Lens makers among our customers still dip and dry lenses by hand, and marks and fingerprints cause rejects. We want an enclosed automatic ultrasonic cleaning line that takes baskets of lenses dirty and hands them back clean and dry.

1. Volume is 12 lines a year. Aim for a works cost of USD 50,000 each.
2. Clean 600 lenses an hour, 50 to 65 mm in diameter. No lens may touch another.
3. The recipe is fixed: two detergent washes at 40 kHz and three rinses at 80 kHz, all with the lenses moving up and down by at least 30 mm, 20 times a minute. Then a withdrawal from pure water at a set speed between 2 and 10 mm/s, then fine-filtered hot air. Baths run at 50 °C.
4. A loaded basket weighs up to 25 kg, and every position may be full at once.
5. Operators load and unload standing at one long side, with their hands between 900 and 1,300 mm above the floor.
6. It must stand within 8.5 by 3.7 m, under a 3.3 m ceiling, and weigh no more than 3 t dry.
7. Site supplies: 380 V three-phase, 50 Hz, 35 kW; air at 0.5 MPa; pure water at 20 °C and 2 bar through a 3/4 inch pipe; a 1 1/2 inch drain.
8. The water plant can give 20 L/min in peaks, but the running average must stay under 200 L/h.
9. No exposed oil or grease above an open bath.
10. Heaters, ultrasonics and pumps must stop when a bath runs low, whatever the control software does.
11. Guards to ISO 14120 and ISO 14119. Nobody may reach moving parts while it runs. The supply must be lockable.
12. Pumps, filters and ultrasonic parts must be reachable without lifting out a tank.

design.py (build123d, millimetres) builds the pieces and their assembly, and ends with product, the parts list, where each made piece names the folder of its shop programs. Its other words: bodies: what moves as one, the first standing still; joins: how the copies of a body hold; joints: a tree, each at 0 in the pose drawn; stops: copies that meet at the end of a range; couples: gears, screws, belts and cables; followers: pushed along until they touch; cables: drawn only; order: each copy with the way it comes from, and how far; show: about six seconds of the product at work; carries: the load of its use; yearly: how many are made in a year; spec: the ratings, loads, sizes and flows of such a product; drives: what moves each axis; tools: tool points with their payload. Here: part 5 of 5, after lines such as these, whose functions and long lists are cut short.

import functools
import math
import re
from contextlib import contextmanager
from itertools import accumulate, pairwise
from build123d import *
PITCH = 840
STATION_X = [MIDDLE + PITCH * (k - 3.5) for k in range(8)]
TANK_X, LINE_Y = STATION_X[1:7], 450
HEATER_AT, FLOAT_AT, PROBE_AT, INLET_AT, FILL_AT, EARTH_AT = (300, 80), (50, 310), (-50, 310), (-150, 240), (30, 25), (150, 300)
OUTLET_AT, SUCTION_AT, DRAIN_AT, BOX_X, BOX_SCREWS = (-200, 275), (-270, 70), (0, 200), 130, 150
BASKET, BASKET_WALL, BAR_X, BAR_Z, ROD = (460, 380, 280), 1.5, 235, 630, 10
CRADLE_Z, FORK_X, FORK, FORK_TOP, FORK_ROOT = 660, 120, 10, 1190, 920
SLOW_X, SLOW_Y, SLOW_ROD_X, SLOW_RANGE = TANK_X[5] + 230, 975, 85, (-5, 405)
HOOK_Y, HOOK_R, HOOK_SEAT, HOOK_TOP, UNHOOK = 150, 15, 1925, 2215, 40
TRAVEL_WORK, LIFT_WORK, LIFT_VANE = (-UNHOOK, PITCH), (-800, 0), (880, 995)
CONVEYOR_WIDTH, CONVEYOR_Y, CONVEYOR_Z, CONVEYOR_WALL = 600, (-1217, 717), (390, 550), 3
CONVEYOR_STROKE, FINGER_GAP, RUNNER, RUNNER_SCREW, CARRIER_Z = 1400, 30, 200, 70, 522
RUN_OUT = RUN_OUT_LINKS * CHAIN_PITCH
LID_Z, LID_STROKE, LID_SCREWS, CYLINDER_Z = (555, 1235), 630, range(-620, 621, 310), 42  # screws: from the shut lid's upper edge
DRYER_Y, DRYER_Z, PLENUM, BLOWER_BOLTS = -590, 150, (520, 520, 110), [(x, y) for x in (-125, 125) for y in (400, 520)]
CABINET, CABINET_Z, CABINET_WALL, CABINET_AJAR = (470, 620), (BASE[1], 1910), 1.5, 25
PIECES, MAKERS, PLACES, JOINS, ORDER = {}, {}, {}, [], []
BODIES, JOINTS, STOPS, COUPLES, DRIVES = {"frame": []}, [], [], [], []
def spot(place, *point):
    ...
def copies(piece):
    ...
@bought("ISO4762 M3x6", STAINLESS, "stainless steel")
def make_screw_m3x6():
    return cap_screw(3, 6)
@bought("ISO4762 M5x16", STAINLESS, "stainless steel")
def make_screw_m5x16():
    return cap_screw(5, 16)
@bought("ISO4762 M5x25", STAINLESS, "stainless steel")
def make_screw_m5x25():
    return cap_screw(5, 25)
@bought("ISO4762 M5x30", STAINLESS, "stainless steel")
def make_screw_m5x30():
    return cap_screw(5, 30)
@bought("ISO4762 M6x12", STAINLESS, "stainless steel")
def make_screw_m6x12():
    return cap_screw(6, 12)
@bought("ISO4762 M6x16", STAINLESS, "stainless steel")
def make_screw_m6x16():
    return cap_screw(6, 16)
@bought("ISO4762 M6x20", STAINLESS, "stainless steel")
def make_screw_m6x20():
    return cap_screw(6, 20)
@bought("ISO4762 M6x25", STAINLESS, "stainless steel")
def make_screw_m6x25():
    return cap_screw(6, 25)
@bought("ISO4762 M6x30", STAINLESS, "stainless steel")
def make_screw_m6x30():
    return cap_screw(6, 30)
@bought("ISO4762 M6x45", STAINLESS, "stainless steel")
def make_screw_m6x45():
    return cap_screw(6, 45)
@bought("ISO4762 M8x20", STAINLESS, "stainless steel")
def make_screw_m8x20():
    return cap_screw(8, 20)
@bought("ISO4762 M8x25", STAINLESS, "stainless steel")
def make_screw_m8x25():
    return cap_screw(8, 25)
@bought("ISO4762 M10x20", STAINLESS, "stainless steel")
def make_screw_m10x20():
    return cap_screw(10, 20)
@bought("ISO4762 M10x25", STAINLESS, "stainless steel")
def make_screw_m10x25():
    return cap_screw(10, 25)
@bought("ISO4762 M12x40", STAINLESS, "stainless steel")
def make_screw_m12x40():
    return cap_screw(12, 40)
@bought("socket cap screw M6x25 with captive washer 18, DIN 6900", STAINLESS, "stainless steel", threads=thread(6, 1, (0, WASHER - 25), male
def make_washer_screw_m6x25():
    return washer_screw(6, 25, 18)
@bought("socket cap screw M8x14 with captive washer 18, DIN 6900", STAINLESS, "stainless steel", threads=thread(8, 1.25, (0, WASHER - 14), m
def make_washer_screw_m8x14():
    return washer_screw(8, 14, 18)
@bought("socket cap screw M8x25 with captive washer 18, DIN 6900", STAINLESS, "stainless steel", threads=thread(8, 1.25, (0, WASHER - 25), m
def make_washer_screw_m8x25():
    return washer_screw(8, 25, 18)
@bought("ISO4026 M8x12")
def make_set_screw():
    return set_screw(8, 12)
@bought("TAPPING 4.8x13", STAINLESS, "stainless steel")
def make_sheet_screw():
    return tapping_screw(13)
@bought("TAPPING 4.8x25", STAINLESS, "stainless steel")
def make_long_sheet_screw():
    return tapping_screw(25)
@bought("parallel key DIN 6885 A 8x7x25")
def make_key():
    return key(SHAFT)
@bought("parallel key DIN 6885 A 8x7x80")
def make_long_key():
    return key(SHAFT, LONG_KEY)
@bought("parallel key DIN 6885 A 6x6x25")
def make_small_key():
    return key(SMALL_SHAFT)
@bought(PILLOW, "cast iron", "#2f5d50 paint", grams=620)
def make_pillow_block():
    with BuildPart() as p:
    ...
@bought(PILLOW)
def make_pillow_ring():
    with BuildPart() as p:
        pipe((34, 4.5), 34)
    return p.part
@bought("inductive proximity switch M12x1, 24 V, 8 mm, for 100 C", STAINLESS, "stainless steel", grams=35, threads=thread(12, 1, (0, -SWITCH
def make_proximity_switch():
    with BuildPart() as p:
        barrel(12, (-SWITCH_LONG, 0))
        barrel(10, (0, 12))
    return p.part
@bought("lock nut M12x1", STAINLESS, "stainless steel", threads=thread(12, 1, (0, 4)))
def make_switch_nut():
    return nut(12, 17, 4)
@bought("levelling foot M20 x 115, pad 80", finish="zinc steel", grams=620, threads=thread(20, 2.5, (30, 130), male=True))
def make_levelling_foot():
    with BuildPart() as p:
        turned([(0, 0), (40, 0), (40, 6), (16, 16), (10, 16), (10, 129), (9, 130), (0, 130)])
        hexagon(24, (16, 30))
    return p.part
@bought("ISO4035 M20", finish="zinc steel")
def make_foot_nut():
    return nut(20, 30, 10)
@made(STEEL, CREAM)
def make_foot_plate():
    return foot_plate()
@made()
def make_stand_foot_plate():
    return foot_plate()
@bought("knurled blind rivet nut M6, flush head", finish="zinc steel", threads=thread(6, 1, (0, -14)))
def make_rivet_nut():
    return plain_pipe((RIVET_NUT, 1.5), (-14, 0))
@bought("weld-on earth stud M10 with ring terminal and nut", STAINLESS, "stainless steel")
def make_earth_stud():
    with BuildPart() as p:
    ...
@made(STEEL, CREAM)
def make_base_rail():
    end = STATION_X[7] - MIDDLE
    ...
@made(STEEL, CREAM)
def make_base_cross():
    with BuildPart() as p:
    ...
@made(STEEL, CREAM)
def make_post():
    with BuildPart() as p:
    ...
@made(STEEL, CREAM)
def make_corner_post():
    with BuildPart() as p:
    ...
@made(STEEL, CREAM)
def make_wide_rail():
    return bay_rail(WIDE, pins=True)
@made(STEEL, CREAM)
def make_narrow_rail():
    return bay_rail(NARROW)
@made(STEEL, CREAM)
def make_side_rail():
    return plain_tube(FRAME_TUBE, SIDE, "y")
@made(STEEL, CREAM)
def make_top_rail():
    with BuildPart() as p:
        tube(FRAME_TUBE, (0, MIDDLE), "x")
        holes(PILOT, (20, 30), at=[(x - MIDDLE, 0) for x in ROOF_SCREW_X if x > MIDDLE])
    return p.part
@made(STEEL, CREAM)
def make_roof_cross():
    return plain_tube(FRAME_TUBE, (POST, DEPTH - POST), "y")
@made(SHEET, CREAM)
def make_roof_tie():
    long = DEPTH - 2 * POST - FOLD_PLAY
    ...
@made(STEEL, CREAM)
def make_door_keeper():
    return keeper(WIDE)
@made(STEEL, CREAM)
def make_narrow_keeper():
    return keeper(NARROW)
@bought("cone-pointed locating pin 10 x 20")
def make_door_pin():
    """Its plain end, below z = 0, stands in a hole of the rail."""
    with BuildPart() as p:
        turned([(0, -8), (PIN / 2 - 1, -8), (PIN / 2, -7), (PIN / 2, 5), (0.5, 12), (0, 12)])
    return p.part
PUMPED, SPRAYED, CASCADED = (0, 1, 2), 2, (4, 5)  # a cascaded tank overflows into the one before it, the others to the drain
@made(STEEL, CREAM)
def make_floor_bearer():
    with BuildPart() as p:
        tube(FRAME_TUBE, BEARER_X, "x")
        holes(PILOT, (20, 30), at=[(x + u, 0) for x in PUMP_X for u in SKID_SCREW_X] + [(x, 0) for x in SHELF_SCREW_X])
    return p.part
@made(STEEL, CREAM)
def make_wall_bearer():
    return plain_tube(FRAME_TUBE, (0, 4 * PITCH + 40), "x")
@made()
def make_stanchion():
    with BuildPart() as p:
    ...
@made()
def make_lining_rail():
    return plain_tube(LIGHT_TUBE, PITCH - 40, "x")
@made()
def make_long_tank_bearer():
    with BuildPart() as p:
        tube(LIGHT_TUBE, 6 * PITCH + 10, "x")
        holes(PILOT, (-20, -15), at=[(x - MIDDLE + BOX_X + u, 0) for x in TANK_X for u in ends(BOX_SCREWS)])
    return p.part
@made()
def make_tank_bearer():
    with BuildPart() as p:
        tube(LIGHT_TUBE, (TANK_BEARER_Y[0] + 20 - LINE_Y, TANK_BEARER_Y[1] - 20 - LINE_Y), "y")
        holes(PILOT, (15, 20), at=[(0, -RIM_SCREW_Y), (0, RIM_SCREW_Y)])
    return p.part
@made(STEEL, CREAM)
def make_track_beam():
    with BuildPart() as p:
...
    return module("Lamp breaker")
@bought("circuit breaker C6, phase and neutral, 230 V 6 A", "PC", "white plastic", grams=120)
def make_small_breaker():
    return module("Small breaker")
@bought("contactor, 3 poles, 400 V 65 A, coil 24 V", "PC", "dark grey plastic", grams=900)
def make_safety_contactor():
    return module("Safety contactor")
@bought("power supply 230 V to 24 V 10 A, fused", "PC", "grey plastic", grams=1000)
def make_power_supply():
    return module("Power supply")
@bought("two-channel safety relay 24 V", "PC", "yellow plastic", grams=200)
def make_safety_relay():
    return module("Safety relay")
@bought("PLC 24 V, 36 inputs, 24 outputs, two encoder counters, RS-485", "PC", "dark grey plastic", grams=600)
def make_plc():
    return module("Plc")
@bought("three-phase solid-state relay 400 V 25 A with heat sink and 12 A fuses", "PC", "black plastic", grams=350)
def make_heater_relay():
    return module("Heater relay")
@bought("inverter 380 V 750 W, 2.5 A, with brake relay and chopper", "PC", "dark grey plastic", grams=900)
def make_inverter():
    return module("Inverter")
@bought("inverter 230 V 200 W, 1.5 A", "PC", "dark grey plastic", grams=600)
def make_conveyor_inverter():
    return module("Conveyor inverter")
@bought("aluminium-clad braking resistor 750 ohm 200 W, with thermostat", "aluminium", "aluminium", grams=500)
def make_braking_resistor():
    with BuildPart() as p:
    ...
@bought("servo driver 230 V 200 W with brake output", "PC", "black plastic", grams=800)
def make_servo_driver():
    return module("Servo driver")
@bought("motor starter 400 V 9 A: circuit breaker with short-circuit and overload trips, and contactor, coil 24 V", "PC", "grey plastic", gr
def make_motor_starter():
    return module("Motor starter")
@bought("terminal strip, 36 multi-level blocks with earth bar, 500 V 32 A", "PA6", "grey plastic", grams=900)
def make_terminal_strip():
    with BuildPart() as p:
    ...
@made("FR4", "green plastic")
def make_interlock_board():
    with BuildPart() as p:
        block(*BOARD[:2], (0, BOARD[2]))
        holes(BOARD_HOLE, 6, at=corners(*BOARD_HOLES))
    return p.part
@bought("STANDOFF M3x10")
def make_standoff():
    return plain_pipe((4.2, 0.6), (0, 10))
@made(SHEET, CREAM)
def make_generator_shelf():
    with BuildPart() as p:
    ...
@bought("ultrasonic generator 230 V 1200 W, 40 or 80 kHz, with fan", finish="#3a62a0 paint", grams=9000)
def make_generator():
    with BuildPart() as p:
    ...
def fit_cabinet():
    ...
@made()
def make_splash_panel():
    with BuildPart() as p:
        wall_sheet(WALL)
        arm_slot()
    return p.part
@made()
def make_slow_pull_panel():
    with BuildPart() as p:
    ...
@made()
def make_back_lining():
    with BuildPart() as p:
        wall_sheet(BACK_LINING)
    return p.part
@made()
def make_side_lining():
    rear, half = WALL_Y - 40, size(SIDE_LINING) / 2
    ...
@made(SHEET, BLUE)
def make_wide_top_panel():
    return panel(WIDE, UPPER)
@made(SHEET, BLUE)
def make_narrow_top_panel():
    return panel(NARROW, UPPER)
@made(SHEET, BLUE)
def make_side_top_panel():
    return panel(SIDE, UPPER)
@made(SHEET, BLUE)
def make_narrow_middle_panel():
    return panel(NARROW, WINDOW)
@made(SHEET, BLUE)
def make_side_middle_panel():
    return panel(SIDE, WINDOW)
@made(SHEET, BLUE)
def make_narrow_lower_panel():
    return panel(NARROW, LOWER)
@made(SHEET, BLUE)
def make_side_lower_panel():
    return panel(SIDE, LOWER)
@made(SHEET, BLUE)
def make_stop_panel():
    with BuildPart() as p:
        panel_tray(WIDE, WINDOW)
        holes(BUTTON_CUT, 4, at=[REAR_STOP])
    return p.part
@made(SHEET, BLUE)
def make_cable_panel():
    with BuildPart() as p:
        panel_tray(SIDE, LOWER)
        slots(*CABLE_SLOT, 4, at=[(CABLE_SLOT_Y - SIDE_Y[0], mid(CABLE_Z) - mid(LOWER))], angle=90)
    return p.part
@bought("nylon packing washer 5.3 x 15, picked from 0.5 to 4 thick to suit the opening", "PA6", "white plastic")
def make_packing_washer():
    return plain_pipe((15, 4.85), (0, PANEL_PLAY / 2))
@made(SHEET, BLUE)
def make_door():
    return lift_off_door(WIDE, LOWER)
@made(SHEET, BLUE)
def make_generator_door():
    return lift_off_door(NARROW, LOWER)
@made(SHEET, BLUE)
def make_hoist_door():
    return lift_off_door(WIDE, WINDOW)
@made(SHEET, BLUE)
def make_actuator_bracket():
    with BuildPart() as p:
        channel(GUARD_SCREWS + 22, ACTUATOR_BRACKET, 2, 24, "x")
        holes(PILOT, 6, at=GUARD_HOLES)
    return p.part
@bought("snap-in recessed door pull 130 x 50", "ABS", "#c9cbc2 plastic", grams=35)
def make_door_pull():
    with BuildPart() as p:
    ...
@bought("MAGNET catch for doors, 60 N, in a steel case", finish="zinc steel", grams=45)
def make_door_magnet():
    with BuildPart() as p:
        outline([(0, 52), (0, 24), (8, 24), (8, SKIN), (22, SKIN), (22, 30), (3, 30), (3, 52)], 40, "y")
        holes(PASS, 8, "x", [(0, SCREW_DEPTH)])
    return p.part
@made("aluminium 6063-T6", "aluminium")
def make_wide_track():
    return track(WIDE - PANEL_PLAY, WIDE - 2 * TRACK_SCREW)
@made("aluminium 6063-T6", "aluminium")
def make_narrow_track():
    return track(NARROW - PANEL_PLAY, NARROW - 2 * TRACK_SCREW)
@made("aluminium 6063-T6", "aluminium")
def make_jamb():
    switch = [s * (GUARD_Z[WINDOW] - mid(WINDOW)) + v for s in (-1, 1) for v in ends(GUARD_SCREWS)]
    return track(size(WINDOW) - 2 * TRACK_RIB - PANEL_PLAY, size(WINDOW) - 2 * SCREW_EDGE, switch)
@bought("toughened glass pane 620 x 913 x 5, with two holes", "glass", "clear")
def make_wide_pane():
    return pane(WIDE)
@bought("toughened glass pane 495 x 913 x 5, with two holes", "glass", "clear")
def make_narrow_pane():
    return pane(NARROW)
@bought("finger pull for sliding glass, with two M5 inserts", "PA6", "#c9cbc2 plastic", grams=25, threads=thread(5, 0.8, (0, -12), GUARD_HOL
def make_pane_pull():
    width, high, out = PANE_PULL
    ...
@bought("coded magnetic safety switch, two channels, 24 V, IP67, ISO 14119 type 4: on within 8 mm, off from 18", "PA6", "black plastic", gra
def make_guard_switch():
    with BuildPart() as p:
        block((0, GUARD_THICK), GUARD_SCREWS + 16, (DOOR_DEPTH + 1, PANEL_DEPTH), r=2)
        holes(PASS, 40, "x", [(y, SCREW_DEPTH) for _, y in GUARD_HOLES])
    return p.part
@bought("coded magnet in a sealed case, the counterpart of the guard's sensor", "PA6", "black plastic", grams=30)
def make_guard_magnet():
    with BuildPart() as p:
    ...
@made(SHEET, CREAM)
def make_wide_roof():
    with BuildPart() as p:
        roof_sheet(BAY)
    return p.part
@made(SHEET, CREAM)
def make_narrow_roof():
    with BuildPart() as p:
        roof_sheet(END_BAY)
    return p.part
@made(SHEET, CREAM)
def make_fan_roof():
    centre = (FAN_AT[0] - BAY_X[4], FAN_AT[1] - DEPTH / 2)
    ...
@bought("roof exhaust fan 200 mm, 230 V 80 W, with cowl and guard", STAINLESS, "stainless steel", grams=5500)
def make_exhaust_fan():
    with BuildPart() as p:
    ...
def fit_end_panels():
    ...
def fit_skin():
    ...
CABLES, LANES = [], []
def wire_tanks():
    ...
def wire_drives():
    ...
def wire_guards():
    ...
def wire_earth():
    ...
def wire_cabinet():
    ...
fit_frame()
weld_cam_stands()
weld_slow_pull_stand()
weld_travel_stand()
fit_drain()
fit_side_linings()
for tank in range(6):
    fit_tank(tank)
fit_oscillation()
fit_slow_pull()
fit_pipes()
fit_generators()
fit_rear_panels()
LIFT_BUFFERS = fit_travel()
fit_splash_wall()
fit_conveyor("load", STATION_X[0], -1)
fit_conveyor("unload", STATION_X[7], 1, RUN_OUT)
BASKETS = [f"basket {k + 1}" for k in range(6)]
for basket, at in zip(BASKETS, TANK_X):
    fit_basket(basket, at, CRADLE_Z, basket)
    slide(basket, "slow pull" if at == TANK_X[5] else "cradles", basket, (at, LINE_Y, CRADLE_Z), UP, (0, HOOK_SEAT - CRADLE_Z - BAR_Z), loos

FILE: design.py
JOINS.append([fit_basket("basket 7", STATION_X[7], CARRIER_Z + CONVEYOR_WALL, "unload carrier"), "Carrier-2", "rests"])
fit_lift(LIFT_BUFFERS)
fit_end_panels()
fit_skin()
fit_tunnel()
fit_cabinet()
wire_tanks()
wire_drives()
wire_guards()
wire_earth()
wire_cabinet()

if __name__ == "__main__":
    assembly = Compound(children=[
        *copies("Screw M3x6"),  # Screw M3x6
        *copies("Screw M5x16"),  # Screw M5x16
        *copies("Screw M5x25"),  # Screw M5x25
        *copies("Screw M5x30"),  # Screw M5x30
        *copies("Screw M6x12"),  # Screw M6x12
        *copies("Screw M6x16"),  # Screw M6x16
        *copies("Screw M6x20"),  # Screw M6x20
        *copies("Screw M6x25"),  # Screw M6x25
        *copies("Screw M6x30"),  # Screw M6x30
        *copies("Screw M6x45"),  # Screw M6x45
        *copies("Screw M8x20"),  # Screw M8x20
        *copies("Screw M8x25"),  # Screw M8x25
        *copies("Screw M10x20"),  # Screw M10x20
        *copies("Screw M10x25"),  # Screw M10x25
        *copies("Screw M12x40"),  # Screw M12x40
        *copies("Washer screw M6x25"),  # Washer screw M6x25
        *copies("Washer screw M8x14"),  # Washer screw M8x14
        *copies("Washer screw M8x25"),  # Washer screw M8x25
        *copies("Set screw"),  # Set screw
        *copies("Sheet screw"),  # Sheet screw
        *copies("Long sheet screw"),  # Long sheet screw
        *copies("Key"),  # Key
        *copies("Long key"),  # Long key
        *copies("Small key"),  # Small key
        *copies("Pillow block"),  # Pillow block
        *copies("Pillow ring"),  # Pillow ring
        *copies("Proximity switch"),  # Proximity switch
        *copies("Switch nut"),  # Switch nut
        *copies("Levelling foot"),  # Levelling foot
        *copies("Foot nut"),  # Foot nut
        *copies("Foot plate"),  # Foot plate
        *copies("Stand foot plate"),  # Stand foot plate
        *copies("Rivet nut"),  # Rivet nut
        *copies("Earth stud"),  # Earth stud
        *copies("Base rail"),  # Base rail
        *copies("Base cross"),  # Base cross
        *copies("Post"),  # Post
        *copies("Corner post"),  # Corner post
        *copies("Wide rail"),  # Wide rail
        *copies("Narrow rail"),  # Narrow rail
        *copies("Side rail"),  # Side rail
        *copies("Top rail"),  # Top rail
        *copies("Roof cross"),  # Roof cross
        *copies("Roof tie"),  # Roof tie
        *copies("Door keeper"),  # Door keeper
        *copies("Narrow keeper"),  # Narrow keeper
        *copies("Door pin"),  # Door pin
        *copies("Floor bearer"),  # Floor bearer
        *copies("Wall bearer"),  # Wall bearer
        *copies("Stanchion"),  # Stanchion
        *copies("Lining rail"),  # Lining rail
        *copies("Long tank bearer"),  # Long tank bearer
        *copies("Tank bearer"),  # Tank bearer
        *copies("Track beam"),  # Track beam
        *copies("Plinth rail"),  # Plinth rail
        *copies("Cable tray"),  # Cable tray
        *copies("Tank floor"),  # Tank floor
        *copies("Tank left wall"),  # Tank left wall
        *copies("Tank right wall"),  # Tank right wall
        *copies("Tank rear wall"),  # Tank rear wall
        *copies("Pumped rear wall"),  # Pumped rear wall
        *copies("Trough"),  # Trough
        *copies("Trough end"),  # Trough end
        *copies("Weir strip"),  # Weir strip
        *copies("Heater boss"),  # Heater boss
        *copies("Probe boss"),  # Probe boss
        *copies("Transducer stud"),  # Transducer stud
        *copies("Wash transducer"),  # Wash transducer
        *copies("Rinse transducer"),  # Rinse transducer
        *copies("Heater"),  # Heater
        *copies("Feed heater"),  # Feed heater
        *copies("Float switch"),  # Float switch
        *copies("Temperature probe"),  # Temperature probe
        *copies("Resistivity cell"),  # Resistivity cell
        *copies("Heater gasket"),  # Heater gasket
        *copies("Probe gasket"),  # Probe gasket
        *copies("Terminal box"),  # Terminal box
        *copies("Slow pull baffle"),  # Slow pull baffle
        *copies("Vent pipe"),  # Vent pipe
        *copies("Suction pipe"),  # Suction pipe
        *copies("Cascade pipe"),  # Cascade pipe
        *copies("Overflow pipe"),  # Overflow pipe
        *copies("Spray feed"),  # Spray feed
        *copies("Spray bars"),  # Spray bars
        *copies("Drain tail"),  # Drain tail
        *copies("Drain main"),  # Drain main
        *copies("Fill main"),  # Fill main
        *copies("Drain branch"),  # Drain branch
        *copies("Fill pipe"),  # Fill pipe
        *copies("Riser"),  # Riser
        *copies("Return pipe"),  # Return pipe
        *copies("Pipe cap"),  # Pipe cap
        *copies("Main cap"),  # Main cap
        *copies("Drain valve"),  # Drain valve
        *copies("Fill valve"),  # Fill valve
        *copies("Cascade valve"),  # Cascade valve
        *copies("Suction valve"),  # Suction valve
        *copies("Return valve"),  # Return valve
        *copies("Spray valve"),  # Spray valve
        *copies("Fill union"),  # Fill union
        *copies("Union"),  # Union
        *copies("Suction union"),  # Suction union
        *copies("Pump"),  # Pump
        *copies("Filter"),  # Filter
        *copies("Pump skid"),  # Pump skid
        *copies("Pump pad"),  # Pump pad
        *copies("Drip pan"),  # Drip pan
        *copies("Basket body"),  # Basket body
        *copies("Basket end"),  # Basket end
        *copies("Bail"),  # Bail
        *copies("Lens rack"),  # Lens rack
        *copies("Lens comb"),  # Lens comb
        *copies("Guide column"),  # Guide column
        *copies("Guide brace"),  # Guide brace
        *copies("Short column"),  # Short column
        *copies("Bush shelf"),  # Bush shelf
        *copies("Guide bush"),  # Guide bush
        *copies("Bearing shelf"),  # Bearing shelf
        *copies("Cam motor plate"),  # Cam motor plate
        *copies("Camshaft"),  # Camshaft
        *copies("Cam"),  # Cam
        *copies("Cam gearmotor"),  # Cam gearmotor
        *copies("Cam gear output"),  # Cam gear output
        *copies("Guide rod"),  # Guide rod
        *copies("Roller stud"),  # Roller stud
        *copies("Roller"),  # Roller
        *copies("Roller nut"),  # Roller nut
        *copies("Cradle beam"),  # Cradle beam
        *copies("Cradle fork"),  # Cradle fork
        *copies("Cradle tie"),  # Cradle tie
        *copies("Slow pull column"),  # Slow pull column
        *copies("Column cap"),  # Column cap
        *copies("Servo shelf"),  # Servo shelf
        *copies("Slow pull bed"),  # Slow pull bed
        *copies("Slow pull head"),  # Slow pull head
        *copies("Slow pull rod"),  # Slow pull rod
        *copies("Stop ring"),  # Stop ring
        *copies("Slow pull slide"),  # Slow pull slide
        *copies("Slow pull bar"),  # Slow pull bar
        *copies("Yoke leg"),  # Yoke leg
        *copies("Yoke tie"),  # Yoke tie
        *copies("Ball bushing"),  # Ball bushing
        *copies("Ball screw"),  # Ball screw
        *copies("Ball nut"),  # Ball nut
        *copies("Thrust housing"),  # Thrust housing
        *copies("Thrust ring"),  # Thrust ring
        *copies("Thrust nut"),  # Thrust nut
        *copies("Servo"),  # Servo
        *copies("Servo shaft"),  # Servo shaft
        *copies("Coupling"),  # Coupling
        *copies("Travel pad"),  # Travel pad
        *copies("Pad shim"),  # Pad shim
        *copies("Travel rail"),  # Travel rail
        *copies("Travel block"),  # Travel block
        *copies("Stop lug"),  # Stop lug
        *copies("Absorber lug"),  # Absorber lug
        *copies("Shock absorber"),  # Shock absorber
        *copies("Absorber nut"),  # Absorber nut
        *copies("Switch bar"),  # Switch bar
        *copies("Buffer"),  # Buffer
        *copies("Travel plate"),  # Travel plate
        *copies("Mast"),  # Mast
        *copies("Mast cap"),  # Mast cap
        *copies("Upper tie"),  # Upper tie
        *copies("Lower tie"),  # Lower tie
        *copies("Rack"),  # Rack
        *copies("Pinion"),  # Pinion
        *copies("Pinion shaft"),  # Pinion shaft
        *copies("Travel gearmotor"),  # Travel gearmotor
        *copies("Travel gear output"),  # Travel gear output
        *copies("Travel column"),  # Travel column
        *copies("Travel brace"),  # Travel brace
        *copies("Travel motor plate"),  # Travel motor plate
        *copies("Cable lug"),  # Cable lug
        *copies("Energy chain end"),  # Energy chain end
        *copies("Lift pad"),  # Lift pad
        *copies("Lift rail"),  # Lift rail
        *copies("Lift block"),  # Lift block
        *copies("Lift motor plate"),  # Lift motor plate
        *copies("Lift gearmotor"),  # Lift gearmotor
        *copies("Lift gear output"),  # Lift gear output
        *copies("Lift shaft"),  # Lift shaft
        *copies("Lift sprocket"),  # Lift sprocket
        *copies("Idler sprocket"),  # Idler sprocket
        *copies("Idler ring"),  # Idler ring
        *copies("Idler bracket"),  # Idler bracket
        *copies("Nut M12"),  # Nut M12
        *copies("Lift chain"),  # Lift chain
        *copies("Chain pin"),  # Chain pin
        *copies("Chain anchor"),  # Chain anchor
        *copies("Lift plate"),  # Lift plate
        *copies("Vaned lift plate"),  # Vaned lift plate
        *copies("Lift rib"),  # Lift rib
        *copies("Lift beam"),  # Lift beam
        *copies("Arm"),  # Arm
        *copies("Long arm"),  # Long arm
        *copies("Prong"),  # Prong
        *copies("Hook bar"),  # Hook bar
        *copies("Hook tie"),  # Hook tie
        *copies("Hook"),  # Hook
        *copies("Conveyor side"),  # Conveyor side
        *copies("Conveyor drive side"),  # Conveyor drive side
        *copies("Long conveyor side"),  # Long conveyor side
        *copies("Long conveyor drive side"),  # Long conveyor drive side
        *copies("Conveyor nose"),  # Conveyor nose
        *copies("Nip cover"),  # Nip cover
        *copies("Conveyor tail"),  # Conveyor tail
        *copies("Conveyor cross"),  # Conveyor cross
        *copies("Conveyor track"),  # Conveyor track
        *copies("Long conveyor track"),  # Long conveyor track
        *copies("Chain rail"),  # Chain rail
        *copies("Track stop"),  # Track stop
        *copies("Switch lug"),  # Switch lug
        *copies("Bearing pad"),  # Bearing pad
        *copies("Take up plate"),  # Take up plate
        *copies("Stand rail"),  # Stand rail
        *copies("Long stand rail"),  # Long stand rail
        *copies("Stand leg"),  # Stand leg
        *copies("Stand stub"),  # Stand stub
        *copies("Stand tie"),  # Stand tie
        *copies("Stand shoe"),  # Stand shoe
        *copies("Flange bearing"),  # Flange bearing
        *copies("Flange ring"),  # Flange ring
        *copies("Conveyor drive shaft"),  # Conveyor drive shaft
        *copies("Conveyor idler shaft"),  # Conveyor idler shaft
        *copies("Conveyor sprocket"),  # Conveyor sprocket
        *copies("Conveyor chain"),  # Conveyor chain
        *copies("Long conveyor chain"),  # Long conveyor chain
        *copies("Conveyor gearmotor"),  # Conveyor gearmotor
        *copies("Conveyor gear output"),  # Conveyor gear output
        *copies("Carrier"),  # Carrier
        *copies("Basket guide"),  # Basket guide
        *copies("Runner"),  # Runner
        *copies("Chain dog"),  # Chain dog
        *copies("Dryer hanger"),  # Dryer hanger
        *copies("Plenum"),  # Plenum
        *copies("Air filter"),  # Air filter
        *copies("Hot air blower"),  # Hot air blower
        *copies("Tunnel leg"),  # Tunnel leg
        *copies("Portal leg"),  # Portal leg
        *copies("Tunnel rail"),  # Tunnel rail
        *copies("Tunnel top rail"),  # Tunnel top rail
        *copies("Tunnel cross"),  # Tunnel cross
        *copies("Tunnel lug"),  # Tunnel lug
        *copies("Tunnel side panel"),  # Tunnel side panel
        *copies("Tunnel side skirt"),  # Tunnel side skirt
        *copies("Tunnel stop panel"),  # Tunnel stop panel
        *copies("Tunnel end skirt"),  # Tunnel end skirt
        *copies("Tunnel roof"),  # Tunnel roof
        *copies("Lid guide"),  # Lid guide
        *copies("Dryer lid"),  # Dryer lid
        *copies("Cylinder bridge"),  # Cylinder bridge
        *copies("Lid cylinder"),  # Lid cylinder
        *copies("Lid piston"),  # Lid piston
        *copies("Nut M10"),  # Nut M10
        *copies("Nut M5"),  # Nut M5
        *copies("Lock nut"),  # Lock nut
        *copies("Air valve"),  # Air valve
        *copies("Cabinet front"),  # Cabinet front
        *copies("Cabinet back"),  # Cabinet back
        *copies("Cabinet wall"),  # Cabinet wall
        *copies("Cabinet floor"),  # Cabinet floor
        *copies("Cabinet roof"),  # Cabinet roof
        *copies("Cabinet lip"),  # Cabinet lip
        *copies("Cabinet door"),  # Cabinet door
        *copies("Door gasket"),  # Door gasket
        *copies("Hinge pin"),  # Hinge pin
        *copies("Hinge barrel"),  # Hinge barrel
        *copies("Swing handle"),  # Swing handle
        *copies("Temperature controller"),  # Temperature controller
        *copies("Touch screen"),  # Touch screen
        *copies("Screen glass"),  # Screen glass
        *copies("Emergency stop"),  # Emergency stop
        *copies("Start button"),  # Start button
        *copies("Selector"),  # Selector
        *copies("Key switch"),  # Key switch
        *copies("Phase lamp"),  # Phase lamp
        *copies("Main switch"),  # Main switch
        *copies("Isolator handle"),  # Isolator handle
        *copies("Signal tower"),  # Signal tower
        *copies("Green tier"),  # Green tier
        *copies("Amber tier"),  # Amber tier
        *copies("Red tier"),  # Red tier
        *copies("Conduit"),  # Conduit
        *copies("Conduit grommet"),  # Conduit grommet
        *copies("Slot grommet"),  # Slot grommet
        *copies("Chassis"),  # Chassis
        *copies("Din rail"),  # Din rail
        *copies("Main breaker"),  # Main breaker
        *copies("Generator breaker"),  # Generator breaker
        *copies("Drive breaker"),  # Drive breaker
        *copies("Lamp breaker"),  # Lamp breaker
        *copies("Small breaker"),  # Small breaker
        *copies("Safety contactor"),  # Safety contactor
        *copies("Power supply"),  # Power supply
        *copies("Safety relay"),  # Safety relay
        *copies("Plc"),  # Plc
        *copies("Heater relay"),  # Heater relay
        *copies("Inverter"),  # Inverter
        *copies("Conveyor inverter"),  # Conveyor inverter
        *copies("Braking resistor"),  # Braking resistor
        *copies("Servo driver"),  # Servo driver
        *copies("Motor starter"),  # Motor starter
        *copies("Terminal strip"),  # Terminal strip
        *copies("Interlock board"),  # Interlock board
        *copies("Standoff"),  # Standoff
        *copies("Generator shelf"),  # Generator shelf
        *copies("Generator"),  # Generator
        *copies("Splash panel"),  # Splash panel
        *copies("Slow pull panel"),  # Slow pull panel
        *copies("Back lining"),  # Back lining
        *copies("Side lining"),  # Side lining
        *copies("Wide top panel"),  # Wide top panel
        *copies("Narrow top panel"),  # Narrow top panel
        *copies("Side top panel"),  # Side top panel
        *copies("Narrow middle panel"),  # Narrow middle panel
        *copies("Side middle panel"),  # Side middle panel
        *copies("Narrow lower panel"),  # Narrow lower panel
        *copies("Side lower panel"),  # Side lower panel
        *copies("Stop panel"),  # Stop panel
        *copies("Cable panel"),  # Cable panel
        *copies("Packing washer"),  # Packing washer
        *copies("Door"),  # Door
        *copies("Generator door"),  # Generator door
        *copies("Hoist door"),  # Hoist door
        *copies("Actuator bracket"),  # Actuator bracket
        *copies("Door pull"),  # Door pull
        *copies("Door magnet"),  # Door magnet
        *copies("Wide track"),  # Wide track
        *copies("Narrow track"),  # Narrow track
        *copies("Jamb"),  # Jamb
        *copies("Wide pane"),  # Wide pane
        *copies("Narrow pane"),  # Narrow pane
        *copies("Pane pull"),  # Pane pull
        *copies("Guard switch"),  # Guard switch
        *copies("Guard magnet"),  # Guard magnet
        *copies("Wide roof"),  # Wide roof
        *copies("Narrow roof"),  # Narrow roof
        *copies("Fan roof"),  # Fan roof
        *copies("Exhaust fan"),  # Exhaust fan
    ])

PICK = CRADLE_Z + BAR_Z - HOOK_SEAT  # the lift at which the hooks meet the baskets' bars
PULLED = SLOW_RANGE[1] - 5
SHUT = {"cabinet door": -CABINET_AJAR, **{joint["name"]: joint["range"][1] for joint in JOINTS if joint["name"].startswith("window")}}


def hoisted(by):
    return {"lift": PICK + by, **dict.fromkeys(BASKETS[:5], by), BASKETS[5]: max(by - PULLED, 0)}


product = {
    "name": "Automated ultrasonic lens cleaning line",
    "yearly": 12,

    "pieces": PIECES,
    "bodies": BODIES,
    "joins": JOINS,  # machine and set screws go in with medium thread locker
    "joints": JOINTS,
    "stops": STOPS,
    "couples": COUPLES,
    "followers": [{"joint": "oscillation", "between": ["Roller-1", "Cam-1"], "toward": -1}],  # the second cam and roller work in step with these
    "drives": DRIVES,
    "tools": TOOLS,
    # Supply: 380 V three-phase, 50 Hz, 63 A, cable 5G16 through the conduit to the lockable main switch and the main breaker; 230 V from one phase; 24 V 10 A from the power supply.
    # Branches: generators C16 on 2.5 mm2; each inverter and the servo driver a C6 of its own on 1.5 mm2; power supply C6; phase lamps C2; heaters 12 A fuses; each motor starter is its own breaker.
    # One safety relay watches the three emergency stops, the other both channels of the coded switches of twelve panes and twelve doors; their two contactors cut drives, heaters and generators, and the brakes close.
    # Travel 1.1 A, lift 2 A, camshaft 2 A: an inverter each, whose relay works the brake; cables "travel" (with the encoder), "lift" (a chain cable, with the encoder and four switches) and "camshaft".
    # The lift's inverter sheds the lowered load's 200 W in the braking resistor. By their encoders, travel and lift creep at 15 mm/s to each end and where the hooks take or leave the baskets.
    # At each of their ends one switch forces the slow-down 80 before it, and another trips the drive 3 past it.
    # Slow pull, 230 V 1.6 A, 4.8 A peak: the servo driver; cable "servo" carries power, encoder and brake.
    # Conveyors 0.8 A: a small inverter each, which creeps them to their places; their cables carry their switches too.
    # Pumps 1 A, blower 7 A, fan 0.4 A: a motor starter and a cable of that name each. The fan runs on until the baths have cooled.
    # Heaters 4.6 A, that of the last tank 9.1 A: a solid-state relay each, run by a temperature controller; heater, Pt100 and float share the cable "tank" to its terminal box.
    # Floats: the interlock board, whose relays enable heater, generator and pump. Generators 230 V 5.5 A each: cable "generators", spread over the phases, 11 A at most.
    # Proximity switches, spray valve, air valve (with the cylinder's reed contacts) and signal tower: 24 V inputs and outputs of the PLC. Frame, tanks, cabinet and its door have an earth stud each.
    "cables": CABLES,
    "order": ORDER,
    "show": [
        {"move": SHUT, "seconds": 0.6},
        {"move": {"camshaft": 360, "slow pull": PULLED, "load": -CONVEYOR_STROKE, "unload": DRYER_Y - LINE_Y}, "seconds": 1.3},
        {"move": {"lift": LIFT_WORK[0], "load": 0, "lid": LID_STROKE}, "seconds": 0.9},
        {"move": {"travel": -UNHOOK}, "seconds": 0.2},
        {"move": {"lift": PICK}, "seconds": 0.2},
        {"move": {**hoisted(PULLED), "unload": -CONVEYOR_STROKE - RUN_OUT}, "seconds": 0.5},
        {"move": hoisted(-PICK), "seconds": 0.4},
        {"move": {"slow pull": 0, BASKETS[5]: -PICK, "lid": 0}, "seconds": 0.5},
        {"move": hoisted(0), "seconds": 0.7},
        {"move": {"lift": PICK - 30}, "seconds": 0.1},
        {"move": {"travel": 0}, "seconds": 0.2},
        {"move": {"lift": 0}, "seconds": 0.6},
        {"move": {"travel": PITCH, "camshaft": 720}, "seconds": 1.2},
    ],
    "carries": [{"on": combs, "newtons": 150} for combs in COMBS],
    "spec": {
        "grams": 2500000,
        "volts": 380,
        "watts": 35000,
        "hot": {**{f"Heater-{n}": 80 for n in range(1, 6)}, "Feed heater-1": 80, "Hot air blower-1": 80},
        "flows": [{"of": "water", "bar": 2, "in": tuple(spot(port(k, SUCTION_AT), 0, 0, 5)), "out": tuple(spot(port(k, INLET_AT), 0, 0, 5)), "bore": 15} for k in PUMPED],
    },
}
